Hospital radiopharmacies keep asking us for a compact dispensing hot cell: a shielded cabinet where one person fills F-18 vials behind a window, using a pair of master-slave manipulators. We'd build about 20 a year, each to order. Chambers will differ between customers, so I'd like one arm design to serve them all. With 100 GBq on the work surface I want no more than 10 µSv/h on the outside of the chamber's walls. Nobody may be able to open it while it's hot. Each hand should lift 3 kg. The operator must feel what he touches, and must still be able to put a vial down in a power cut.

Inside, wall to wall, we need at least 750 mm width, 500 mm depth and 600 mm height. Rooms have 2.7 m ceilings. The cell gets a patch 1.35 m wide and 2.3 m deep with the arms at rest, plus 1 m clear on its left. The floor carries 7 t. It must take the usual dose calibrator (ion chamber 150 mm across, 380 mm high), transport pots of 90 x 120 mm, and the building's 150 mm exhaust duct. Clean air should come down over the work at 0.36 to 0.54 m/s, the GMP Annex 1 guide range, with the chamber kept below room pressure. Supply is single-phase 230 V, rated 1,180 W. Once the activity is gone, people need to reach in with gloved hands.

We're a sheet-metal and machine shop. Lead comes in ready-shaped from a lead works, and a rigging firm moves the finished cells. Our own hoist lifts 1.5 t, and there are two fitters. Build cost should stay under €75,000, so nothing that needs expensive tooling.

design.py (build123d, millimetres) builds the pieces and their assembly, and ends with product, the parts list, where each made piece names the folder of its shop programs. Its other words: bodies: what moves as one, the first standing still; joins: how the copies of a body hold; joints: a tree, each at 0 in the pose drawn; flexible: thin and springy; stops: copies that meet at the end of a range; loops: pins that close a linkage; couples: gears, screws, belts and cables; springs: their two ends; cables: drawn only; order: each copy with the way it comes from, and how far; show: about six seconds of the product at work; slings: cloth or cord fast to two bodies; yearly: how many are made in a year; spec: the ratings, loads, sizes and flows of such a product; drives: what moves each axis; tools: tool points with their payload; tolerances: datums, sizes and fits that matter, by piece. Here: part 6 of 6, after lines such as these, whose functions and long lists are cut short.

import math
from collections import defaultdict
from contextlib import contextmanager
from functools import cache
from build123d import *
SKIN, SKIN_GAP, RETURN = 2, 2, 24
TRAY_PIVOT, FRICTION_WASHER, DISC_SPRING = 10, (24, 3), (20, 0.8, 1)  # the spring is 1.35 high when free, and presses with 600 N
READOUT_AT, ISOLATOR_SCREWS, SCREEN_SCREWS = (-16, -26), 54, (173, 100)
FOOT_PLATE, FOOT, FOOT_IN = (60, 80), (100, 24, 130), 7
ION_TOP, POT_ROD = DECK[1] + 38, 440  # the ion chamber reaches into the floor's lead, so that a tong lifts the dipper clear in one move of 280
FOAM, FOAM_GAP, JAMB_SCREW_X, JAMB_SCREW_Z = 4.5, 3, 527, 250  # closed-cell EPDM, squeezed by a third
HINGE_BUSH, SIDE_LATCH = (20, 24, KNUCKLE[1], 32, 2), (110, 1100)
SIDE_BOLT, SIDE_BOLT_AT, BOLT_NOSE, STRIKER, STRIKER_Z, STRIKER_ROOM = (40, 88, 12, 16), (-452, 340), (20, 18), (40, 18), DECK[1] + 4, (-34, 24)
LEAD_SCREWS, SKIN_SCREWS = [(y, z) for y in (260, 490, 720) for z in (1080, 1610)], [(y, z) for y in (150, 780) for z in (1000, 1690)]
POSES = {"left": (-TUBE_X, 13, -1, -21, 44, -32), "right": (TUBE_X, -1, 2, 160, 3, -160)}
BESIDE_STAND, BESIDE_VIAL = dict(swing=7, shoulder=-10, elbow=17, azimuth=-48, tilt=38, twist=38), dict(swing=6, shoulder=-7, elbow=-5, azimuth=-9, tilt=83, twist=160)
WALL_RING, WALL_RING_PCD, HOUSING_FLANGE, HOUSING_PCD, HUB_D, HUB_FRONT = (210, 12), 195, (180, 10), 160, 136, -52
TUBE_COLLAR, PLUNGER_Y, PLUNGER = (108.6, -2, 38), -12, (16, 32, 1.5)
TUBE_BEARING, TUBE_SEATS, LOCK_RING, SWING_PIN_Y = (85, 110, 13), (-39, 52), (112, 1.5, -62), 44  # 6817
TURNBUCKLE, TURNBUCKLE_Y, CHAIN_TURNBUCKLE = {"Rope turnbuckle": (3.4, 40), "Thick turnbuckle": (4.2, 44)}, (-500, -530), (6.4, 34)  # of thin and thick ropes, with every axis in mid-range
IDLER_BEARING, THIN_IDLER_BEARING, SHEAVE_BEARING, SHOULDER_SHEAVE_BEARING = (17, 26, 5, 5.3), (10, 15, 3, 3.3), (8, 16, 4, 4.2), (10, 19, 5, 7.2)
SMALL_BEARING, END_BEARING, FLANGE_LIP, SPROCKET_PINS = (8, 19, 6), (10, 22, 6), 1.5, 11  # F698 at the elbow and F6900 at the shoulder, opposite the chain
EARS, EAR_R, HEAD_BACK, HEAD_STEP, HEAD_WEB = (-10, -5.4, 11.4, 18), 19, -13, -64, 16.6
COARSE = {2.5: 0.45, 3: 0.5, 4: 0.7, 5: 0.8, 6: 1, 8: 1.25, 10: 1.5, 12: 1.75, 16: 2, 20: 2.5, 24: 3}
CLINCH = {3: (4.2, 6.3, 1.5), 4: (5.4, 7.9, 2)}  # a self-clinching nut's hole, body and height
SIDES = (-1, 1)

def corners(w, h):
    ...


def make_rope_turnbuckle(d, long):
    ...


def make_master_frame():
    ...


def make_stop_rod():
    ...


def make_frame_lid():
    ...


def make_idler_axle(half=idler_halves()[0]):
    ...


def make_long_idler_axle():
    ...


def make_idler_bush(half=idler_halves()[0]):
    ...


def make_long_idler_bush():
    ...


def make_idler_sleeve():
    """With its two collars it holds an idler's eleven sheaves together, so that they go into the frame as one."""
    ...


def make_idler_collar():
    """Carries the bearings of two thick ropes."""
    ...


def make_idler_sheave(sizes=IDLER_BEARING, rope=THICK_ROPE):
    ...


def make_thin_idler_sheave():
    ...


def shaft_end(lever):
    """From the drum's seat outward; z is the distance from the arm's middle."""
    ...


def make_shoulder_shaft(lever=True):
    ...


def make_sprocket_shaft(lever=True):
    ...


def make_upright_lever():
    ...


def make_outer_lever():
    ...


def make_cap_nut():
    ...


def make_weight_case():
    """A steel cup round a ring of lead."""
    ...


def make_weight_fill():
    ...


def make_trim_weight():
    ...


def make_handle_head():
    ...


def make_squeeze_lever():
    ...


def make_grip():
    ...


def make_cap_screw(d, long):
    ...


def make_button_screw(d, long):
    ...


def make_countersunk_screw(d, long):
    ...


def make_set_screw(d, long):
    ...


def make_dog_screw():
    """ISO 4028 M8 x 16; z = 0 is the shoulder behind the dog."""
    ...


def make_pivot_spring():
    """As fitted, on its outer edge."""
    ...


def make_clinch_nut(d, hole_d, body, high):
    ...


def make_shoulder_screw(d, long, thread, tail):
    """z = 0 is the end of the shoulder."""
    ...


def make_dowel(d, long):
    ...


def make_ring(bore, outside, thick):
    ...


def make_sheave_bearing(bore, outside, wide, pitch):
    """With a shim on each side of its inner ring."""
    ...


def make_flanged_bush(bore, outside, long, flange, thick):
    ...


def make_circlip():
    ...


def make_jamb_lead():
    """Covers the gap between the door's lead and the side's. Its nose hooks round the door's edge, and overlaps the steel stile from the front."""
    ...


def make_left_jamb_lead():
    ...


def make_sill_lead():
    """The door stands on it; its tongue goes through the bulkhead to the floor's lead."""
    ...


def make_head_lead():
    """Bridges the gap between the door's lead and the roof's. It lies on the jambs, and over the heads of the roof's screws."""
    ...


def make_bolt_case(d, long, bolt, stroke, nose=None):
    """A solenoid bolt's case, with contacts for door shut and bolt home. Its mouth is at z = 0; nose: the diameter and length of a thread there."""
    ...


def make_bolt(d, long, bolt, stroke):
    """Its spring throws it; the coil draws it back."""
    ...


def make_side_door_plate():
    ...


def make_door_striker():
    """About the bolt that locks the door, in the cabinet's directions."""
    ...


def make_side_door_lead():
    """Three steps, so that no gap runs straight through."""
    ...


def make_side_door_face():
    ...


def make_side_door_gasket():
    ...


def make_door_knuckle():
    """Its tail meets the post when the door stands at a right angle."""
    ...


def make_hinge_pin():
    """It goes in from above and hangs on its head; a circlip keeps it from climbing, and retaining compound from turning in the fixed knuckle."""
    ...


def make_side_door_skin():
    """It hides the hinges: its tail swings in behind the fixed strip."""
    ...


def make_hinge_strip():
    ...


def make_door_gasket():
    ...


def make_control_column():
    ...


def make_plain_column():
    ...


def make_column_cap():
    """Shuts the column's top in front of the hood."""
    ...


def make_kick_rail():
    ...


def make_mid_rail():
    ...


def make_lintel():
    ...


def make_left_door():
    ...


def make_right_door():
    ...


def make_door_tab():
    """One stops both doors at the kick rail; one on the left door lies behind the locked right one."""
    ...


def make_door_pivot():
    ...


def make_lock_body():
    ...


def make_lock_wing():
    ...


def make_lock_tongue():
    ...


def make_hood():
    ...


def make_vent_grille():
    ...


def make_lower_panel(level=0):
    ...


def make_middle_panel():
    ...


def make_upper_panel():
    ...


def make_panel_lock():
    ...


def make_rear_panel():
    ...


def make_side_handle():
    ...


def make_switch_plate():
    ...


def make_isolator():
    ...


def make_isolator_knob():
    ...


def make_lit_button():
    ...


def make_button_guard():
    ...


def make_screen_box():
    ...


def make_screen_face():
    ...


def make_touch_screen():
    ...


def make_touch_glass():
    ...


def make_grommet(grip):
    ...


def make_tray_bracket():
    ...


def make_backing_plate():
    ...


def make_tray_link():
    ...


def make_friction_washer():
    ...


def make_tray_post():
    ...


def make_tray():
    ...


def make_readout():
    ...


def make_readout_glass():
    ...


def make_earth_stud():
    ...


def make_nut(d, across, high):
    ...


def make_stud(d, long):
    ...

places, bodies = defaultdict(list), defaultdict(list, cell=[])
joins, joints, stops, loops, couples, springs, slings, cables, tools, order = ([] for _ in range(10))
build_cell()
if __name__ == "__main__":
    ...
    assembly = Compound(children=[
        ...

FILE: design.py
        *[place * make_dog_screw() for place in places["Fork screw"]],  # Fork screw
        *[place * make_ring(13, 37, FOAM_GAP) for place in places["Door washer"]],  # Door washer
        *[place * make_door_gasket() for place in places["Door gasket"]],  # Door gasket
        *[place * make_sill_lead() for place in places["Sill lead"]],  # Sill lead
        *[place * make_cap_screw(12, 25) for place in places["Cap screw M12x25"]],  # Cap screw M12x25
        *[place * make_jamb_lead() for place in places["Jamb lead"]],  # Jamb lead
        *[place * make_left_jamb_lead() for place in places["Left jamb lead"]],  # Left jamb lead
        *[place * make_cap_screw(8, 90) for place in places["Cap screw M8x90"]],  # Cap screw M8x90
        *[place * make_head_lead() for place in places["Head lead"]],  # Head lead
        *[place * make_right_door() for place in places["Right door"]],  # Right door
        *[place * make_lock_body() for place in places["Lock body"]],  # Lock body
        *[place * make_lock_wing() for place in places["Lock wing"]],  # Lock wing
        *[place * make_nut(19, 23, 4) for place in places["Lock nut"]],  # Lock nut
        *[place * make_lock_tongue() for place in places["Lock tongue"]],  # Lock tongue
        *[place * make_left_door() for place in places["Left door"]],  # Left door
        *[place * make_door_tab() for place in places["Door tab"]],  # Door tab
        *[place * make_switch_plate() for place in places["Switch plate"]],  # Switch plate
        *[place * make_clinch_nut(3, *CLINCH[3]) for place in places["Clinch nut M3"]],  # Clinch nut M3
        *[place * make_isolator() for place in places["Isolator"]],  # Isolator
        *[place * make_isolator_knob() for place in places["Isolator knob"]],  # Isolator knob
        *[place * make_button_screw(3, 8) for place in places["Button screw M3x8"]],  # Button screw M3x8
        *[place * make_button_guard() for place in places["Button guard"]],  # Button guard
        *[place * make_lit_button() for place in places["Lit button"]],  # Lit button
        *[place * make_nut(22, 27, 5) for place in places["Button nut"]],  # Button nut
        *[place * make_screen_face() for place in places["Screen face"]],  # Screen face
        *[place * make_touch_screen() for place in places["Touch screen"]],  # Touch screen
        *[place * make_touch_glass() for place in places["Touch glass"]],  # Touch glass
        *[place * make_kick_rail() for place in places["Kick rail"]],  # Kick rail
        *[place * make_door_pivot() for place in places["Door pivot"]],  # Door pivot
        *[place * make_mid_rail() for place in places["Mid rail"]],  # Mid rail
        *[place * make_control_column() for place in places["Control column"]],  # Control column
        *[place * make_lintel() for place in places["Lintel"]],  # Lintel
        *[place * make_plain_column() for place in places["Plain column"]],  # Plain column
        *[place * make_column_cap() for place in places["Column cap"]],  # Column cap
        *[place * make_clinch_nut(4, *CLINCH[4]) for place in places["Clinch nut M4"]],  # Clinch nut M4
        *[place * make_earth_stud() for place in places["Earth stud"]],  # Earth stud
        *[place * make_nut(4, 7, 3.2) for place in places["Nut M4"]],  # Nut M4
        *[place * make_screen_box() for place in places["Screen box"]],  # Screen box
        *[place * make_grommet(2 * SKIN) for place in places["Wide grommet"]],  # Wide grommet
        *[place * make_grommet(SKIN) for place in places["Grommet"]],  # Grommet
        *[place * make_backing_plate() for place in places["Backing plate"]],  # Backing plate
        *[place * make_tray_bracket() for place in places["Tray bracket"]],  # Tray bracket
        *[place * make_button_screw(5, 16) for place in places["Button screw M5x16"]],  # Button screw M5x16
        *[place * make_hood() for place in places["Hood"]],  # Hood
        *[place * make_vent_grille() for place in places["Vent grille"]],  # Vent grille
        *[place * make_hinge_strip() for place in places["Hinge strip"]],  # Hinge strip
        *[place * make_side_door_skin() for place in places["Side door skin"]],  # Side door skin
        *[place * make_side_handle() for place in places["Side handle"]],  # Side handle
        *[place * make_side_door_plate() for place in places["Side door plate"]],  # Side door plate
        *[place * make_door_knuckle() for place in places["Door knuckle"]],  # Door knuckle
        *[place * make_flanged_bush(*HINGE_BUSH) for place in places["Hinge bush"]],  # Hinge bush
        *[place * make_side_door_lead() for place in places["Side door lead"]],  # Side door lead
        *[place * make_countersunk_screw(12, 30) for place in places["Countersunk screw M12x30"]],  # Countersunk screw M12x30
        *[place * make_side_door_face() for place in places["Side door face"]],  # Side door face
        *[place * make_side_door_gasket() for place in places["Side door gasket"]],  # Side door gasket
        *[place * make_hinge_pin() for place in places["Hinge pin"]],  # Hinge pin
        *[place * make_circlip() for place in places["Hinge circlip"]],  # Hinge circlip
        *[place * make_door_striker() for place in places["Door striker"]],  # Door striker
        *[place * make_bolt_case(*SIDE_BOLT, BOLT_NOSE) for place in places["Door bolt case"]],  # Door bolt case
        *[place * make_bolt(*SIDE_BOLT) for place in places["Door bolt"]],  # Door bolt
        *[place * make_rear_panel() for place in places["Rear panel"]],  # Rear panel
        *[place * make_middle_panel() for place in places["Middle panel"]],  # Middle panel
        *[place * make_lower_panel() for place in places["Lower panel"]],  # Lower panel
        *[place * make_upper_panel() for place in places["Upper panel"]],  # Upper panel
        *[place * make_panel_lock() for place in places["Panel lock"]],  # Panel lock
        *[place * make_handle_head() for place in places["Handle head"]],  # Handle head
        *[place * make_squeeze_lever() for place in places["Squeeze lever"]],  # Squeeze lever
        *[place * make_dowel(5, 24) for place in places["Dowel 5x24"]],  # Dowel 5x24
        *[place * make_stud(8, 35) for place in places["Stud M8x35"]],  # Stud M8x35
        *[place * make_set_screw(5, 12) for place in places["Set screw M5x12"]],  # Set screw M5x12
        *[place * make_grip() for place in places["Grip"]],  # Grip
        *[place * make_idler_collar() for place in places["Idler collar"]],  # Idler collar
        *[place * make_sheave_bearing(*IDLER_BEARING) for place in places["Idler bearing"]],  # Idler bearing
        *[place * make_idler_sheave() for place in places["Idler sheave"]],  # Idler sheave
        *[place * make_idler_sleeve() for place in places["Idler sleeve"]],  # Idler sleeve
        *[place * make_sheave_bearing(*THIN_IDLER_BEARING) for place in places["Thin idler bearing"]],  # Thin idler bearing
        *[place * make_thin_idler_sheave() for place in places["Thin idler sheave"]],  # Thin idler sheave
        *[place * make_master_frame() for place in places["Master frame"]],  # Master frame
        *[place * make_idler_axle() for place in places["Idler axle"]],  # Idler axle
        *[place * make_idler_bush() for place in places["Idler bush"]],  # Idler bush
        *[place * make_button_screw(5, 12) for place in places["Button screw M5x12"]],  # Button screw M5x12
        *[place * make_long_idler_axle() for place in places["Long idler axle"]],  # Long idler axle
        *[place * make_long_idler_bush() for place in places["Long idler bush"]],  # Long idler bush
        *[place * make_button_screw(5, 35) for place in places["Button screw M5x35"]],  # Button screw M5x35
        *[place * make_shoulder_shaft() for place in places["Master shoulder shaft"]],  # Master shoulder shaft
        *[place * make_sprocket_shaft() for place in places["Master sprocket shaft"]],  # Master sprocket shaft
        *[place * make_stop_rod() for place in places["Stop rod"]],  # Stop rod
        *[place * make_rope_turnbuckle(*TURNBUCKLE["Rope turnbuckle"]) for place in places["Rope turnbuckle"]],  # Rope turnbuckle
        *[place * make_rope_turnbuckle(*TURNBUCKLE["Thick turnbuckle"]) for place in places["Thick turnbuckle"]],  # Thick turnbuckle
        *[place * make_frame_lid() for place in places["Frame lid"]],  # Frame lid
        *[place * make_weight_case() for place in places["Weight case"]],  # Weight case
        *[place * make_weight_fill() for place in places["Weight fill"]],  # Weight fill
        *[place * make_upright_lever() for place in places["Upright lever"]],  # Upright lever
        *[place * make_cap_screw(6, 35) for place in places["Cap screw M6x35"]],  # Cap screw M6x35
        *[place * make_cap_nut() for place in places["Cap nut"]],  # Cap nut
        *[place * make_outer_lever() for place in places["Outer lever"]],  # Outer lever
        *[place * make_trim_weight() for place in places["Trim weight"]],  # Trim weight
        *[place * make_cap_screw(6, 40) for place in places["Cap screw M6x40"]],  # Cap screw M6x40
        *[place * make_cap_screw(8, 60) for place in places["Cap screw M8x60"]],  # Cap screw M8x60
        *[place * make_friction_washer() for place in places["Friction washer"]],  # Friction washer
        *[place * make_tray_link() for place in places["Tray link"]],  # Tray link
        *[place * make_pivot_spring() for place in places["Pivot spring"]],  # Pivot spring
        *[place * make_shoulder_screw(TRAY_PIVOT, 30, 8, 13) for place in places["Pivot screw 10x30"]],  # Pivot screw 10x30
        *[place * make_shoulder_screw(TRAY_PIVOT, 50, 8, 13) for place in places["Pivot screw 10x50"]],  # Pivot screw 10x50
        *[place * make_ring(8.4, 24, 2) for place in places["Pivot washer"]],  # Pivot washer
        *[place * make_nut(8, 13, 8) for place in places["Lock nut M8"]],  # Lock nut M8
        *[place * make_tray() for place in places["Tray"]],  # Tray
        *[place * make_tray_post() for place in places["Tray post"]],  # Tray post
        *[place * make_readout() for place in places["Readout"]],  # Readout
        *[place * make_readout_glass() for place in places["Readout glass"]],  # Readout glass
    ])


def made(folder, material, finish, **words):
    return {"folder": folder, "material": material, "finish": finish, **words}


def thread(male, d, pitch, start, end):
    return [{"male": male, "d": d, "pitch": pitch, "from": [0, 0, start], "to": [0, 0, end]}]


def moves(seconds, **sides):
    return {"move": {f"{side} swing" if axis == "swing" else f"{side} master {axis}": v for side, axes in sides.items() for axis, v in axes.items()}, "seconds": seconds}


product = {
    "name": "Dispensing hot cell with two master-slave manipulators",
    "yearly": 20,
    "pieces": {  # the lead is shielding, and comes cut or cast to size from a lead works
        "Leg": made("leg", "mild steel S235", "grey paint"),
        "Foot plate": made("foot_plate", "mild steel S235", "grey paint"),
        "Levelling foot": {"bought": "levelling foot M24, base 100 with anchor lug, 40 kN", "material": "steel", "finish": "zinc steel", "grams": 1700, "threads": thread(True, FOOT[1], COARSE[24], 40, FOOT[2])},
        "Side rail": made("side_rail", "mild steel S235", "grey paint"),
        "Cross rail": made("cross_rail", "mild steel S235", "grey paint"),
        "Deck": made("deck", "mild steel S235", "grey paint"),
        "Door side plate": made("door_side_plate", "mild steel S235", "grey paint"),
        "Side plate": made("side_plate", "mild steel S235", "grey paint"),
        "Bulkhead": made("bulkhead", "mild steel S235", "grey paint"),
        "Liner wrap": made("liner_wrap", "stainless steel 316", "stainless steel"),
        "Liner door side": made("liner_door_side", "stainless steel 316", "stainless steel"),
        "Liner side": made("liner_side", "stainless steel 316", "stainless steel"),
        "Air duct": made("air_duct", "stainless steel 316", "stainless steel"),
        "Weld nut": {"bought": "weld nut M20 x 1.5", "material": "stainless steel", "finish": "stainless steel", "threads": thread(False, 20, 1.5, 0, 7)},
        "Screen post": made("screen_post", "stainless steel 304", "stainless steel"),
        "Floor lead": {"bought": "lead slab 100 mm, 895 x 676, with lifting sockets", "material": "lead", "finish": "dark grey metal", "grams": 671000},
        "Back plate": made("back_plate", "mild steel S235", "grey paint"),
        "Cap screw M8x35": {"bought": "ISO4762 M8x35", "finish": "stainless steel"},
        "Door frame lead": {"bought": "lead slab 100 mm, 676 x 836, cast with a lip, a stepped opening and lifting sockets", "material": "lead", "finish": "dark grey metal", "grams": 262000},
        "Side lead": {"bought": "lead slab 100 mm, 676 x 836, cast with a lip and lifting sockets", "material": "lead", "finish": "dark grey metal", "grams": 652000},
        "Back lead": {"bought": "lead slab 100 mm, 895 x 736, cast with a step round the duct and lifting sockets", "material": "lead", "finish": "dark grey metal", "grams": 787000},
        "Roof lead": {"bought": "lead slab 70 mm, 1095 x 676, with lifting sockets", "material": "lead", "finish": "dark grey metal", "grams": 555000},
        "Roof plate": made("roof_plate", "mild steel S235", "grey paint"),
        "Roof grommet": {"bought": "rubber grommet for a 16 mm hole in 10 mm", "material": "rubber", "finish": "black rubber"},
        "Cap screw M6x20": {"bought": "ISO4762 M6x20", "finish": "stainless steel"},
        "Duct trough": made("duct_trough", "stainless steel 316", "stainless steel"),
        "Duct lid": made("duct_lid", "stainless steel 316", "stainless steel"),
        "Hood lead": {"bought": "lead block 480 x 560 x 158, cast with three tunnels and lifting sockets", "material": "lead", "finish": "dark grey metal", "grams": 304000},
        "Power supply": {"bought": "enclosed power supply 230 V to 24 V 4.5 A, fused", "material": "aluminium", "finish": "aluminium", "grams": 450},
        "Control module": {"bought": "enclosed control module 24 V 3 W with inputs, three 1 A outputs, two 0 to 10 V outputs and a sounder", "material": "aluminium", "finish": "aluminium", "grams": 300},
        "Breaker box": {"bought": "residual current breaker C10 30 mA, 230 V, in a box with terminals and cord grips", "material": "ABS V0", "finish": "grey plastic", "grams": 450},
        "Button screw M4x8": {"bought": "ISO7380 M4x8", "finish": "stainless steel"},
        "Earth lug": {"bought": "ring terminal M4, 2.5 mm2", "material": "copper", "finish": "tin"},
        "Toothed washer": {"bought": "toothed lock washer M4", "material": "stainless steel", "finish": "stainless steel"},
        "Earth screw": {"bought": "ISO7380 M4x8", "finish": "stainless steel"},
        "Button screw M4x10": {"bought": "ISO7380 M4x10", "finish": "stainless steel"},
        "Hinge post": made("hinge_post", "mild steel S235", "grey paint"),
        "Fixed knuckle": made("fixed_knuckle", "mild steel S235", "grey paint"),
        "Top plate": made("top_plate", "mild steel S235", "grey paint"),
        "Exhaust unit": {"bought": "fan filter unit, HEPA and carbon, 230 V 750 W, EC motor, 600 m3/h at 1600 Pa", "material": "steel", "finish": "zinc steel", "grams": 16000},
        "Duct gasket": made("duct_gasket", "foam", "black rubber"),
        "Cap screw M6x12": {"bought": "ISO4762 M6x12 with thread lock", "finish": "stainless steel"},
        "Inlet filter": {"bought": "fan filter unit, HEPA 99.95 %, with a damper, 230 V 370 W, EC motor, 600 m3/h at 600 Pa", "material": "steel", "finish": "zinc steel", "grams": 11000},
        "Duct coupling": {"bought": "rubber duct sleeve DN150 x 60", "material": "rubber EPDM", "finish": "black rubber", "grams": 150},
        "Duct clip": {"bought": "worm drive hose clip 150 to 170, band 12", "material": "stainless steel", "finish": "stainless steel", "grams": 55},
        "Exhaust duct": made("exhaust_duct", "stainless steel 316", "stainless steel"),
        "Cable gland": {"bought": "cable gland M20 x 1.5, with strain relief", "material": "brass", "finish": "nickel", "grams": 50, "threads": thread(True, 20, 1.5, 0, -10)},
        "Gland nut": {"bought": "lock nut M20 x 1.5", "material": "brass", "finish": "nickel", "threads": thread(False, 20, 1.5, 0, 4)},
        "Top casing": made("top_casing", "stainless steel 304", "stainless steel"),
        "Casing trim": made("casing_trim", "stainless steel 304", "stainless steel"),
        "Dose probe": {"bought": "gamma dose rate probe with two separate counters, 24 V 2 W, with a plug in its stem M20 x 1.5", "material": "stainless steel", "finish": "stainless steel", "grams": 220, "threads": thread(True, 20, 1.5, 0, 10)},
        "Lamp seal": {"bought": "ORING 26x2"},
        "Chamber lamp": {"bought": "sealed LED lamp 24 V 11 W with a backup battery, 3 W for 10 minutes, and a plug in its stem M20 x 1.5", "material": "PC", "finish": "white plastic", "grams": 160, "threads": thread(True, 20, 1.5, 0, 10)},
        "Chamber camera": {"bought": "sealed wide-angle camera 24 V 2 W with a plug in its stem M20 x 1.5", "material": "stainless steel", "finish": "stainless steel", "grams": 220, "threads": thread(True, 20, 1.5, 0, 10)},
        "Pressure sensor": {"bought": "pressure sensor 500 Pa, 24 V 1 W, with a plug in its stem M20 x 1.5", "material": "stainless steel", "finish": "stainless steel", "grams": 150, "threads": thread(True, 20, 1.5, 0, 10)},
        "Diffuser": made("diffuser", "stainless steel 316", "stainless steel"),
        "Carbon cassette": {"bought": "H13 and honeycomb carbon filter cassette 300 x 140 x 260, steel-cased, 800 Pa at 600 m3/h", "material": "stainless steel", "finish": "stainless steel", "grams": 5500},
        "Cassette gasket": made("cassette_gasket", "foam", "black rubber"),
        "Return duct": made("return_duct", "stainless steel 316", "stainless steel"),
        "Return cap": made("return_cap", "stainless steel 316", "stainless steel"),
        "Work stand": made("work_stand", "PC", "clear"),
        "Stand post": made("stand_post", "stainless steel 316", "stainless steel"),
        "Liner post": made("liner_post", "stainless steel 316", "stainless steel"),
        "Chute tube": made("chute_tube", "stainless steel 316", "stainless steel"),
        "Chute collar": made("chute_collar", "stainless steel 316", "stainless steel"),
        "Chute gasket": made("chute_gasket", "foam", "black rubber"),
        "Chute stopper": {"bought": "stepped lead stopper 34 / 70, epoxy-coated, with a rubber face and a stainless knob", "material": "lead", "finish": "dark grey metal", "grams": 1900},
        "Pot stirrup": made("pot_stirrup", "mild steel S235", "grey paint"),
        "Transport pot": {"bought": "vial transport pot 90 x 120, 25 mm of lead in stainless, with a foam pad", "material": "lead", "finish": "stainless steel", "grams": 7600},
        "Line tube": made("line_tube", "stainless steel 316", "stainless steel"),
        "Line gland": {"bought": "compression gland for 1/16 inch capillaries, on a 10 mm tube", "material": "stainless steel", "finish": "stainless steel", "grams": 25},
        "Line shield": {"bought": "lead pipe 90 x 14 x 897, painted", "material": "lead", "finish": "dark grey metal", "grams": 63100},
        "Line socket": made("line_socket", "mild steel S235", "grey paint"),
        "Well tube": made("well_tube", "stainless steel 316", "stainless steel"),
        "Well bottom": made("well_bottom", "stainless steel 316", "stainless steel"),
        "Well collar": made("well_collar", "stainless steel 316", "stainless steel"),
        "Dipper": {"bought": "vial dipper for a dose calibrator", "material": "acrylic", "finish": "clear", "grams": 55},
        "Pot rod": {"bought": f"ROD M12x{POT_ROD}"},
        "Pot plate": made("pot_plate", "mild steel S235", "grey paint"),
        "Well pot": {"bought": "lead pot 264 x 377, painted", "material": "lead", "finish": "dark grey metal", "grams": 166000},
        "Ion chamber": {"bought": "well ionisation chamber 150 x 380, fed by its readout", "material": "aluminium", "finish": "aluminium", "grams": 6000},
        "Nut M12": {"bought": "ISO4032 M12"},
        "Wall tube": made("wall_tube", "stainless steel 304", "stainless steel"),
        "Dowel 8x14": {"bought": "ISO2338 8x14", "finish": "stainless steel"},
        "Tube collar": {"bought": "lead ring 108.6 x 88.2 x 40", "material": "lead", "finish": "dark grey metal", "grams": 1430},
        "Tube plug": {"bought": "lead plug 77.5 x 112 with a keel, cast with ways for the ropes", "material": "lead", "finish": "dark grey metal", "grams": 8280},
        "Rope seal": made("rope_seal", "rubber EPDM", "black rubber"),
        "Tube bearing inner ring": {"bought": "thin section ball bearing 6817, 85 x 110 x 13", "material": "stainless steel", "finish": "stainless steel", "grams": 95},
        "Tube bearing outer ring": {"bought": "thin section ball bearing 6817, 85 x 110 x 13", "material": "stainless steel", "finish": "stainless steel", "grams": 165},
        "Bearing housing": made("bearing_housing", "stainless steel 304", "stainless steel", threads=thread(False, *LOCK_RING[:2], HUB_FRONT, TUBE_SEATS[0] - 3)),
        "Tube seal": {"bought": "ORING 85x3"},
        "Spigot seal": {"bought": "ORING 122x3"},
        "Lock ring": made("lock_ring", "aluminium 6061-T6", "anodised aluminium", threads=thread(True, *LOCK_RING[:2], LOCK_RING[2], TUBE_SEATS[0] - 4.6)),
        "Set screw M8x16": {"bought": "ISO4026 M8x16", "finish": "stainless steel"},
        "Swing plunger": {"bought": "spring plunger M16 x 32 with an acetal pin, 60 to 180 N", "material": "stainless steel", "finish": "stainless steel", "grams": 35, "threads": thread(True, PLUNGER[0], COARSE[16], PLUNGER[2], sum(PLUNGER[1:]))},
        "Cross shaft": made("cross_shaft", "stainless steel 420", "stainless steel"),
        "Twist stub": made("twist_stub", "stainless steel 420", "stainless steel"),
        "Cord roller": made("cord_roller", "phosphor bronze", "bronze"),
        "Dowel 2.5x12": {"bought": "ISO2338 2.5x12", "finish": "stainless steel"},
        "Mitre gear": {"bought": "mitre gear, module 1, 20 teeth, hardened, bore 7, hub with hexagon 10", "material": "stainless steel 420", "finish": "stainless steel"},
        "Twist sleeve": made("twist_sleeve", "phosphor bronze", "nickel"),
        "Wrist drum": made("wrist_drum", "aluminium 6061-T6", "anodised aluminium"),
        "Stub clip": {"bought": "DIN6799 5"},
        "Stop arm": made("stop_arm", "stainless steel 304", "stainless steel"),
        "Wrist cover": made("wrist_cover", "aluminium 6061-T6", "#cfcdbc paint"),
        "Wrist bush": {"bought": "sintered bronze bush 6 x 10 x 3.5", "material": "sintered bronze", "finish": "bronze", "grams": 1.2},
        "Wrist body": made("wrist_body", "aluminium 6061-T6", "#cfcdbc paint"),
        "Dowel 2x8": {"bought": "ISO2338 2x8", "finish": "stainless steel"},
        "Dowel 4x40": {"bought": "ISO2338 4x40", "finish": "stainless steel"},
        "Wrist pulley": made("wrist_pulley", "phosphor bronze", "bronze"),
        "Cap screw M2.5x25": {"bought": "ISO4762 M2.5x25", "finish": "stainless steel"},
        "Tong slider": made("tong_slider", "phosphor bronze", "bronze"),
        "Tong crank": made("tong_crank", "stainless steel 304", "stainless steel"),
        "Dowel 3x14": {"bought": "ISO2338 3x14", "finish": "stainless steel"},
        "Tong base": made("tong_base", "aluminium 6061-T6", "anodised aluminium"),
        "Tong spring": made("tong_spring", "stainless steel 304", "stainless steel"),
        "Tong guide": made("tong_guide", "stainless steel 304", "stainless steel"),
        "Dowel 3x24": {"bought": "ISO2338 3x24", "finish": "stainless steel"},
        "Finger": made("finger", "aluminium 6061-T6", "anodised aluminium"),
        "Jaw pad": made("jaw_pad", "rubber EPDM", "black rubber"),
        "Sheave bearing": {"bought": "ball bearing 688, 8 x 16 x 4, between two 0.1 mm shims", "material": "stainless steel", "finish": "stainless steel", "grams": 3.2},
        "Joint sheave": made("joint_sheave", "aluminium 6061-T6", "anodised aluminium"),
        "Shoulder sheave bearing": {"bought": "ball bearing 6800ZZ, 10 x 19 x 5, between two 1.1 mm shims", "material": "stainless steel", "finish": "stainless steel", "grams": 6.5},
        "Shoulder sheave": made("shoulder_sheave", "aluminium 6061-T6", "anodised aluminium"),
        "Cord sheave": made("cord_sheave", "aluminium 6061-T6", "anodised aluminium"),
        "Azimuth spindle": made("azimuth_spindle", "aluminium 7075-T6", "anodised aluminium"),
        "Dowel 3x6": {"bought": "ISO2338 3x6", "finish": "stainless steel"},
        "Fairlead": made("fairlead", "phosphor bronze", "bronze"),
        "Azimuth bearing inner ring": {"bought": "thin section ball bearing 6706, 30 x 37 x 4", "material": "stainless steel", "finish": "stainless steel", "grams": 3},
        "Azimuth bearing outer ring": {"bought": "thin section ball bearing 6706, 30 x 37 x 4", "material": "stainless steel", "finish": "stainless steel", "grams": 5},
        "Forearm head": made("forearm_head", "aluminium 6061-T6", "#cfcdbc paint"),
        "Stop screw": {"bought": "ISO7380 M3x6", "finish": "zinc steel"},  # class 10.9
        "Collar ring": made("collar_ring", "stainless steel 304", "stainless steel"),
        "Forearm tube": made("forearm_tube", "aluminium 6061-T6", "#cfcdbc paint"),
        "Button screw M3x6": {"bought": "ISO7380 M3x6", "finish": "stainless steel"},
        "Countersunk screw M3x8": {"bought": "ISO10642 M3x8", "finish": "stainless steel"},
        "Guide pulley": made("guide_pulley", "phosphor bronze", "bronze"),
        "Pulley screw": {"bought": "shoulder screw 5 x 5, M4, class 70", "material": "stainless steel", "finish": "stainless steel", "grams": 2.8, "threads": [{"male": True, "d": 4, "pitch": 0.7, "from": [0, 0, 0], "to": [0, 0, -6]}]},
        "Elbow sprocket": made("elbow_sprocket", "stainless steel 304", "stainless steel"),
        "Dowel 4x10": {"bought": "ISO2338 4x10", "finish": "stainless steel"},
        "Set screw M5x6": {"bought": "ISO4026 M5x6", "finish": "stainless steel"},
        "Upper arm": made("upper_arm", "aluminium 6061-T6", "anodised aluminium"),
        "Small arm bearing inner ring": {"bought": "flanged ball bearing F698ZZ, 8 x 19 x 6", "material": "stainless steel", "finish": "stainless steel", "grams": 2.5},
        "Small arm bearing outer ring": {"bought": "flanged ball bearing F698ZZ, 8 x 19 x 6", "material": "stainless steel", "finish": "stainless steel", "grams": 6},
        "End bearing inner ring": {"bought": "flanged ball bearing F6900ZZ, 10 x 22 x 6", "material": "stainless steel", "finish": "stainless steel", "grams": 3.5},
        "End bearing outer ring": {"bought": "flanged ball bearing F6900ZZ, 10 x 22 x 6", "material": "stainless steel", "finish": "stainless steel", "grams": 7.5},
        "Elbow axle": made("elbow_axle", "stainless steel 420", "stainless steel"),
        "Button screw M5x10": {"bought": "ISO7380 M5x10", "finish": "stainless steel"},
        "Dowel 8x12": {"bought": "ISO2338 8x12", "finish": "stainless steel"},
        "Large arm bearing inner ring": {"bought": "flanged ball bearing F6901ZZ, 12 x 24 x 6", "material": "stainless steel", "finish": "stainless steel", "grams": 4},
        "Large arm bearing outer ring": {"bought": "flanged ball bearing F6901ZZ, 12 x 24 x 6", "material": "stainless steel", "finish": "stainless steel", "grams": 8},
        "Elbow bearing inner ring": {"bought": "flanged ball bearing F6901ZZ, 12 x 24 x 6", "material": "stainless steel", "finish": "stainless steel", "grams": 4},
        "Elbow bearing outer ring": {"bought": "flanged ball bearing F6901ZZ, 12 x 24 x 6", "material": "stainless steel", "finish": "stainless steel", "grams": 8},
        "Shoulder sprocket": made("shoulder_sprocket", "stainless steel 304", "stainless steel"),
        "Sheave spacer": made("sheave_spacer", "stainless steel 304", "stainless steel"),
        "Chain": {"bought": "roller chain 04C-1, simplex, nickel-plated and self-lubricating, 106 pitches, with two turnbuckle links", "material": "steel", "finish": "nickel", "grams": 94},
        "Rope drum": made("rope_drum", "aluminium 7075-T6", "anodised aluminium"),
        "Cap screw M4x12": {"bought": "ISO4762 M4x12", "finish": "stainless steel"},
        "Slave fork": made("slave_fork", "aluminium 6061-T6", "anodised aluminium"),
        "Slave shoulder shaft": made("slave_shoulder_shaft", "stainless steel 420", "stainless steel"),
        "Set screw M5x8": {"bought": "ISO4026 M5x8", "finish": "stainless steel"},
        "Bearing cartridge": made("bearing_cartridge", "aluminium 6061-T6", "anodised aluminium"),
        "Shoulder bearing inner ring": {"bought": "BEARING 6902"},
        "Shoulder bearing outer ring": {"bought": "BEARING 6902"},
        "Slave sprocket shaft": made("slave_sprocket_shaft", "stainless steel 420", "stainless steel"),
        "Door front": made("door_front", "stainless steel 304", "stainless steel"),
        "Window box": made("window_box", "stainless steel 304", "stainless steel"),
        "Wall sleeve": made("wall_sleeve", "stainless steel 304", "stainless steel"),
        "Port sleeve": made("port_sleeve", "stainless steel 304", "stainless steel"),
        "Door sill": made("door_sill", "stainless steel 304", "stainless steel"),
        "Door stile": made("door_stile", "stainless steel 304", "stainless steel"),
        "Port plate": made("port_plate", "stainless steel 304", "stainless steel"),
        "Latch post": made("latch_post", "stainless steel 304", "stainless steel"),
        "Port hinge": made("port_hinge", "stainless steel 304", "stainless steel"),
        "Door lead": {"bought": "lead slab 894 x 780 x 99, cast with stepped openings", "material": "lead", "finish": "dark grey metal", "grams": 632000},
        "Door back": made("door_back", "stainless steel 304", "stainless steel"),
        "Collar stud": {"bought": "stud M10 x 155", "material": "stainless steel", "finish": "stainless steel", "threads": thread(True, 10, COARSE[10], 125, 155)},

        "Countersunk screw M6x16": {"bought": "ISO10642 M6x16", "finish": "stainless steel"},
        "Lead glass": {"bought": "lead glass block 244 x 244 x 100, density 5.2", "material": "glass", "finish": "clear", "grams": 30950},
        "Window gasket": made("window_gasket", "foam", "black rubber"),
        "Glass bed": made("glass_bed", "rubber EPDM", "black rubber"),
        "Glass packing": {"bought": "soft lead strip 238 x 94 x 3", "material": "lead", "finish": "dark grey metal", "grams": 760},
        "Pane gasket": made("pane_gasket", "foam", "black rubber"),
        "Window collar": {"bought": "lead frame 356 x 356 x 132, epoxy-coated", "material": "lead", "finish": "dark grey metal", "grams": 67100},
        "Inner lead glass": {"bought": "lead glass block 272 x 272 x 120, density 5.2", "material": "glass", "finish": "clear", "grams": 46150},
        "Cover pane": made("cover_pane", "PC", "clear"),
        "Window retainer": made("window_retainer", "stainless steel 316", "stainless steel"),
        "Nut M10": {"bought": "ISO4032 M10", "finish": "stainless steel"},
        "Window flange": made("window_flange", "stainless steel 304", "stainless steel"),
        "Window bezel": made("window_bezel", "stainless steel 304", "stainless steel"),
        "Port cover": made("port_cover", "stainless steel 304", "stainless steel"),
        "Port tongue": made("port_tongue", "stainless steel 304", "stainless steel"),
        "Port knob": made("port_knob", "stainless steel 304", "stainless steel"),
        "Port plug": {"bought": "stepped lead plug 198 x 89, epoxy-coated, cast round a steel socket", "material": "lead", "finish": "dark grey metal", "grams": 25400},
        "Port gasket": made("port_gasket", "foam", "black rubber"),
        "Port bolt case": {"bought": "tubular solenoid bolt 16 x 54, 24 V 8 W, spring-locked, with door and bolt contacts", "material": "stainless steel", "finish": "stainless steel", "grams": 60},
        "Port bolt": {"bought": "tubular solenoid bolt 16 x 54, 24 V 8 W, spring-locked, with door and bolt contacts", "material": "stainless steel", "finish": "stainless steel", "grams": 12},
        "Door grommet": {"bought": "rubber grommet for a 16 mm hole in 6 mm", "material": "rubber", "finish": "black rubber"},
        "Cuff ring": made("cuff_ring", "stainless steel 316", "stainless steel"),
        "Glove": {"bought": "ambidextrous glove box gauntlet, cuff 150, 650 long", "material": "rubber CR", "finish": "white rubber", "grams": 230},
        "Left shoulder boot": {"bought": "manipulator shoulder boot, cuff 150", "material": "silicone", "finish": "white rubber", "grams": 130},
        "Right shoulder boot": {"bought": "manipulator shoulder boot, cuff 150", "material": "silicone", "finish": "white rubber", "grams": 130},
        "Left elbow boot": {"bought": "manipulator elbow boot", "material": "silicone", "finish": "white rubber", "grams": 82},
        "Right elbow boot": {"bought": "manipulator elbow boot", "material": "silicone", "finish": "white rubber", "grams": 82},
        "Left wrist boot": {"bought": "manipulator wrist boot", "material": "silicone", "finish": "white rubber", "grams": 30},
        "Right wrist boot": {"bought": "manipulator wrist boot", "material": "silicone", "finish": "white rubber", "grams": 30},
        "Arm boot": {"bought": "silicone sleeve for the upper arm, 75 long", "material": "silicone", "finish": "white rubber", "grams": 38},
        "Arm tie": {"bought": "cable tie, 2.5 wide", "material": "PA6", "finish": "black plastic", "flexible": True},
        "Collar tie": {"bought": "cable tie, 2.5 wide", "material": "PA6", "finish": "black plastic", "flexible": True},
        "Forearm tie": {"bought": "cable tie, 2.5 wide", "material": "PA6", "finish": "black plastic", "flexible": True},
        "Tong tie": {"bought": "cable tie, 2.5 wide", "material": "PA6", "finish": "black plastic", "flexible": True},
        "Dowel 8x70": {"bought": "ISO2338 8x70", "finish": "stainless steel"},
        "Latch button": made("latch_button", "phosphor bronze", "nickel"),
        "Wing screw": {"bought": "wing screw M8 x 16, DIN 316", "material": "stainless steel", "finish": "stainless steel", "threads": thread(True, 8, COARSE[8], 0, -16)},
        "Wall ring": made("wall_ring", "stainless steel 304", "stainless steel"),
        "Cap screw M5x12": {"bought": "ISO4762 M5x12", "finish": "stainless steel"},
        "Cap screw M8x16": {"bought": "ISO4762 M8x16", "finish": "stainless steel"},
        "Fork screw": {"bought": "dog point set screw ISO 4028 M8 x 16", "material": "stainless steel", "finish": "stainless steel", "threads": thread(True, 8, 1.25, 0, 12)},
        "Door washer": {"bought": "large washer ISO 7093 M12, 13 x 37 x 3", "material": "steel", "finish": "grey steel"},
        "Door gasket": made("door_gasket", "foam", "black rubber"),
        "Sill lead": {"bought": "lead bar 928 x 130 x 55, notched", "material": "lead", "finish": "dark grey metal", "grams": 74600},
        "Cap screw M12x25": {"bought": "ISO4762 M12x25", "finish": "stainless steel"},
        "Jamb lead": {"bought": "lead bar 122.5 x 131 x 919, rebated, with a nose", "material": "lead", "finish": "dark grey metal", "grams": 70200},
        "Left jamb lead": {"bought": "lead bar 122.5 x 131 x 919, rebated, with a nose, left-handed", "material": "lead", "finish": "dark grey metal", "grams": 70200},
        "Cap screw M8x90": {"bought": "ISO4762 M8x90", "finish": "stainless steel"},
        "Head lead": {"bought": "lead bar 1095 x 170 x 96, rebated", "material": "lead", "finish": "dark grey metal", "grams": 134000},
        "Right door": made("right_door", "stainless steel 304", "stainless steel"),
        "Lock body": {"bought": "wing cam lock 19 mm with detent", "material": "zinc", "finish": "chrome", "grams": 30, "threads": thread(True, 19, 1, 0, -20)},
        "Lock wing": {"bought": "wing cam lock 19 mm with detent", "material": "zinc", "finish": "chrome", "grams": 35, "threads": thread(False, 5, 0.8, -26.9, -15.9)},
        "Lock nut": {"bought": "lock nut M19 x 1", "material": "steel", "finish": "zinc steel", "threads": thread(False, 19, 1, 0, 4)},
        "Lock tongue": {"bought": "cam lock tongue 65 mm", "material": "steel", "finish": "zinc steel", "grams": 28},
        "Left door": made("left_door", "stainless steel 304", "stainless steel"),
        "Door tab": made("door_tab", "stainless steel 304", "stainless steel"),
        "Switch plate": made("switch_plate", "stainless steel 304", "stainless steel"),
        "Clinch nut M3": {"bought": "CLINCH M3"},
        "Isolator": {"bought": "rotary isolator switch, 2 poles, 250 V 20 A", "material": "PA6 V0", "finish": "yellow plastic", "grams": 130},
        "Isolator knob": {"bought": "rotary isolator switch, 2 poles, 250 V 20 A", "material": "PA6 V0", "finish": "#c8352b plastic", "grams": 25},
        "Button screw M3x8": {"bought": "ISO7380 M3x8", "finish": "stainless steel"},
        "Button guard": {"bought": "push button guard 60 mm", "material": "ABS", "finish": "yellow plastic", "grams": 12},
        "Lit button": {"bought": "lit latching push button 22 mm, 24 V 3 A", "material": "PC", "finish": "green plastic", "grams": 30, "threads": thread(True, 22, 1.5, 0, -14)},
        "Button nut": {"bought": "lock nut M22 x 1.5", "material": "PA6", "finish": "black plastic", "threads": thread(False, 22, 1.5, 0, 5)},
        "Screen face": made("screen_face", "stainless steel 304", "stainless steel"),
        "Touch screen": {"bought": "touch panel 7 inch with controller, 24 V 8 W", "material": "ABS", "finish": "black plastic", "grams": 560, "threads": [{"male": False, "d": 3, "pitch": 0.5, "from": [x, y, 0], "to": [x, y, 5]} for x, y in corners(*SCREEN_SCREWS)]},
        "Touch glass": {"bought": "touch panel 7 inch with controller, 24 V 8 W", "material": "glass", "finish": "#d5dcf0 plastic", "grams": 30},
        "Kick rail": made("kick_rail", "stainless steel 304", "stainless steel"),
        "Door pivot": made("door_pivot", "phosphor bronze", "bronze"),
        "Mid rail": made("mid_rail", "stainless steel 304", "stainless steel"),
        "Control column": made("control_column", "stainless steel 304", "stainless steel"),
        "Lintel": made("lintel", "stainless steel 304", "stainless steel"),
        "Plain column": made("plain_column", "stainless steel 304", "stainless steel"),
        "Column cap": made("column_cap", "stainless steel 304", "stainless steel"),
        "Clinch nut M4": {"bought": "CLINCH M4"},
        "Earth stud": {"bought": "earthing weld stud M4 x 10 with a 13 mm flange", "material": "stainless steel", "finish": "stainless steel", "threads": thread(True, 4, 0.7, 3, 13)},
        "Nut M4": {"bought": "ISO4032 M4"},
        "Screen box": made("screen_box", "stainless steel 304", "stainless steel"),
        "Wide grommet": {"bought": "rubber grommet for a 16 mm hole in 4 mm", "material": "rubber", "finish": "black rubber"},
        "Grommet": {"bought": "rubber grommet for a 16 mm hole in 2 mm", "material": "rubber", "finish": "black rubber"},
        "Backing plate": made("backing_plate", "stainless steel 304", "stainless steel"),
        "Tray bracket": made("tray_bracket", "aluminium 6061-T6", "anodised aluminium"),
        "Button screw M5x16": {"bought": "ISO7380 M5x16", "finish": "stainless steel"},
        "Hood": made("hood", "stainless steel 304", "stainless steel"),
        "Vent grille": made("vent_grille", "stainless steel 304", "stainless steel"),
        "Hinge strip": made("hinge_strip", "stainless steel 304", "stainless steel"),
        "Side door skin": made("side_door_skin", "stainless steel 304", "stainless steel"),
        "Side handle": made("side_handle", "stainless steel 304", "stainless steel"),
        "Side door plate": made("side_door_plate", "mild steel S235", "grey paint"),
        "Door knuckle": made("door_knuckle", "mild steel S235", "grey paint"),
        "Hinge bush": {"bought": "flanged bronze bush 20 x 24 x 27", "material": "sintered bronze", "finish": "bronze"},
        "Side door lead": {"bought": "stepped lead slab 565 x 680 x 116.5, epoxy-coated, cast round six steel sockets M12", "material": "lead", "finish": "dark grey metal", "grams": 424000, "threads": [{"male": False, "d": 12, "pitch": COARSE[12], "from": [y, z, 0], "to": [y, z, 24]} for y, z in LEAD_SCREWS]},
        "Countersunk screw M12x30": {"bought": "ISO10642 M12x30"},
        "Side door face": made("side_door_face", "stainless steel 316", "stainless steel"),
        "Side door gasket": made("side_door_gasket", "foam", "black rubber"),
        "Hinge pin": made("hinge_pin", "stainless steel 420", "stainless steel"),
        "Hinge circlip": {"bought": "shaft circlip DIN 471 20 x 1.2, groove 19 x 1.3", "material": "spring steel", "finish": "blackened spring steel", "grams": 1.3, "flexible": True},
        "Door striker": made("door_striker", "mild steel S235", "grey paint"),
        "Door bolt case": {"bought": "solenoid guard bolt 12 x 16, 24 V 20 W, spring-locked, with door and bolt contacts, without key release", "material": "stainless steel", "finish": "stainless steel", "grams": 520, "threads": thread(True, BOLT_NOSE[0], COARSE[BOLT_NOSE[0]], 0, -BOLT_NOSE[1])},
        "Door bolt": {"bought": "solenoid guard bolt 12 x 16, 24 V 20 W, spring-locked, with door and bolt contacts, without key release", "material": "stainless steel", "finish": "stainless steel", "grams": 55},
        "Rear panel": made("rear_panel", "stainless steel 304", "stainless steel"),
        "Middle panel": made("middle_panel", "stainless steel 304", "stainless steel"),
        "Lower panel": made("lower_panel", "stainless steel 304", "stainless steel"),
        "Upper panel": made("upper_panel", "stainless steel 304", "stainless steel"),
        "Panel lock": {"bought": "wing quarter-turn lock 19 mm", "material": "zinc", "finish": "chrome", "grams": 70, "threads": thread(True, 19, 1, 0, -20)},
        "Handle head": made("handle_head", "aluminium 6061-T6", "#cfcdbc paint"),
        "Squeeze lever": made("squeeze_lever", "aluminium 6061-T6", "#cfcdbc paint"),
        "Dowel 5x24": {"bought": "ISO2338 5x24", "finish": "stainless steel"},
        "Stud M8x35": {"bought": "ROD M8x35", "finish": "stainless steel"},
        "Set screw M5x12": {"bought": "ISO4026 M5x12", "finish": "stainless steel"},
        "Grip": made("grip", "acetal (POM)", "black plastic"),
        "Idler collar": made("idler_collar", "stainless steel 304", "stainless steel"),
        "Idler bearing": {"bought": "ball bearing 6803, 17 x 26 x 5, between two 0.15 mm shims", "material": "stainless steel", "finish": "stainless steel", "grams": 8},
        "Idler sheave": made("idler_sheave", "aluminium 6061-T6", "anodised aluminium"),
        "Idler sleeve": made("idler_sleeve", "stainless steel 304", "stainless steel"),
        "Thin idler bearing": {"bought": "ball bearing 6700, 10 x 15 x 3, between two 0.15 mm shims", "material": "stainless steel", "finish": "stainless steel", "grams": 1.5},
        "Thin idler sheave": made("thin_idler_sheave", "aluminium 6061-T6", "anodised aluminium"),
        "Master frame": made("master_frame", "aluminium A356", "#8c1c2e paint"),
        "Idler axle": made("idler_axle", "stainless steel 420", "stainless steel"),
        "Idler bush": made("idler_bush", "stainless steel 304", "stainless steel"),
        "Button screw M5x12": {"bought": "ISO7380 M5x12", "finish": "stainless steel"},
        "Long idler axle": made("long_idler_axle", "stainless steel 420", "stainless steel"),
        "Long idler bush": made("long_idler_bush", "stainless steel 304", "stainless steel"),
        "Button screw M5x35": {"bought": "ISO7380 M5x35", "finish": "stainless steel"},
        "Master shoulder shaft": made("master_shoulder_shaft", "stainless steel 420", "stainless steel", threads=thread(True, 12, COARSE[12], *shaft_end(True)[2][1:])),
        "Master sprocket shaft": made("master_sprocket_shaft", "stainless steel 420", "stainless steel", threads=thread(True, 12, COARSE[12], *shaft_end(True)[2][1:])),
        "Stop rod": made("stop_rod", "stainless steel 420", "stainless steel"),
        "Rope turnbuckle": {"bought": "in-line rope turnbuckle M2.5, 3.4 x 40", "material": "stainless steel", "finish": "stainless steel"},
        "Thick turnbuckle": {"bought": "in-line rope turnbuckle M3, 4.2 x 44, class A4-80, 3 kN", "material": "stainless steel", "finish": "stainless steel"},
        "Frame lid": made("frame_lid", "aluminium 5052-H32", "#8c1c2e paint"),
        "Weight case": made("weight_case", "mild steel S235", "#66727f paint"),
        "Weight fill": {"bought": "lead ring 107 x 18 x 35", "material": "lead", "finish": "dark grey metal", "grams": 3470},
        "Upright lever": made("upright_lever", "stainless steel 304", "stainless steel"),
        "Cap screw M6x35": {"bought": "ISO4762 M6x35", "finish": "stainless steel"},
        "Cap nut": made("cap_nut", "stainless steel 304", "stainless steel", threads=thread(False, 12, COARSE[12], 0, 16)),
        "Outer lever": made("outer_lever", "stainless steel 304", "stainless steel"),
        "Trim weight": made("trim_weight", "mild steel S235", "#66727f paint"),
        "Cap screw M6x40": {"bought": "ISO4762 M6x40", "finish": "stainless steel"},
        "Cap screw M8x60": {"bought": "ISO4762 M8x60", "finish": "stainless steel"},
        "Friction washer": made("friction_washer", "phosphor bronze", "bronze"),
        "Tray link": made("tray_link", "aluminium 6061-T6", "anodised aluminium"),
        "Pivot spring": {"bought": "stainless Belleville spring washer 20 x 10.2 x 0.8, 1.35 high when free", "material": "stainless steel", "finish": "stainless steel"},
        "Pivot screw 10x30": {"bought": "shoulder screw 10 x 30, M8, ISO 7379", "material": "steel", "finish": "grey steel", "threads": thread(True, 8, COARSE[8], 0, -13)},
        "Pivot screw 10x50": {"bought": "shoulder screw 10 x 50, M8, ISO 7379", "material": "steel", "finish": "grey steel", "threads": thread(True, 8, COARSE[8], 0, -13)},
        "Pivot washer": {"bought": "large washer ISO 7093 M8, 8.4 x 24 x 2", "material": "stainless steel", "finish": "stainless steel"},
        "Lock nut M8": {"bought": "nylon insert lock nut ISO 10511 M8", "material": "stainless steel", "finish": "stainless steel", "threads": thread(False, 8, COARSE[8], 0, 8)},
        "Tray": made("tray", "stainless steel 304", "stainless steel"),
        "Tray post": made("tray_post", "stainless steel 304", "stainless steel"),
        "Readout": {"bought": "dose calibrator readout, 230 V 30 W", "material": "ABS", "finish": "#d9d8d2 plastic", "grams": 3300},
        "Readout glass": {"bought": "dose calibrator readout, 230 V 30 W", "material": "glass", "finish": "#e9a9a5 plastic", "grams": 50},
    },
    "bodies": dict(bodies),
    "joins": joins,
    "joints": joints,
    "stops": stops,
    "loops": loops,
    "couples": couples,
    "springs": springs,
    "slings": slings,
    # The manipulators have no motors, brakes or sensors: ten steel ropes and one cord tie each slave to its master.
    # 230 V, 5.8 A, wired in from the building with no plug: cord through the roof gland to the isolator, on to the 10 A breaker, and from there one lead each to the exhaust fan (750 W), the inlet fan (370 W), the readout (30 W) and the power supply.
    # 24 V, 4.5 A, from the fused power supply: one lead through the lit button to the chamber lamp (11 W), whose battery has a core that the button doesn't switch, and one to the control module (3 W).
    # The module feeds the touch panel (8 W) and talks to it by one lead; it reads the dose probe, the pressure sensor and the camera (2 W), by one lead each.
    # One lead goes to the side door's bolt (20 W), and on from there to each port's (8 W). The module frees a bolt only while a live counter of the probe reads under the threshold and neither reads over it, and they lock without power; it sounds if the pressure rises or a bolt isn't home.
    # By one more each it sets the fans, and holds them to 1,050 W in all: the inlet's gives up to 600 m3/h to purge and 500 m3/h for dispensing, and the exhaust's holds the pressure.
    # The inlet's stops if the pressure rises or a door is open, and the exhaust's then draws 600 m3/h through the opening. The ion chamber has its own lead to the readout.
    # Earth: the cord's core ends on the roof plate; from there a lead goes to the breaker box's terminal, which earths the four mains leads and the control column.
    "cables": cables,
    "drives": [],  # every axis is moved by the operator's hand
    "tools": tools,
    "tolerances": {  # the two dowels that drive the forearm
        "Forearm head": {"features": [{"at": [EARS[0] + 2, s * SPROCKET_PINS, 0], "d": 4, "position": 0.02} for s in SIDES]},
        "Elbow sprocket": {"features": [{"at": [s * SPROCKET_PINS, 0, EARS[0] - 2], "d": 4, "position": 0.02} for s in SIDES]},
    },
    "order": order,
    "show": [
        moves(1, left=BESIDE_STAND, right=BESIDE_VIAL),
        moves(0.5, left=dict(swing=-6, shoulder=-9, elbow=18, azimuth=-58, tilt=42)),
        moves(0.3, left=dict(grip=21)),
        moves(1, left=dict(swing=-21, shoulder=-14, elbow=17, azimuth=-100, tilt=56, twist=138)),
        moves(0.6, right=dict(swing=29)),
        moves(0.3, right=dict(grip=22)),
        moves(0.8, right=dict(twist=270)),
        moves(0.8, left=BESIDE_STAND, right=BESIDE_VIAL),
        moves(1, **{side: dict.fromkeys([*BESIDE_STAND, "grip"], 0) for side in POSES}),
    ],
    "spec": {"grams": 5500000, "volts": 230, "watts": 1180},
}
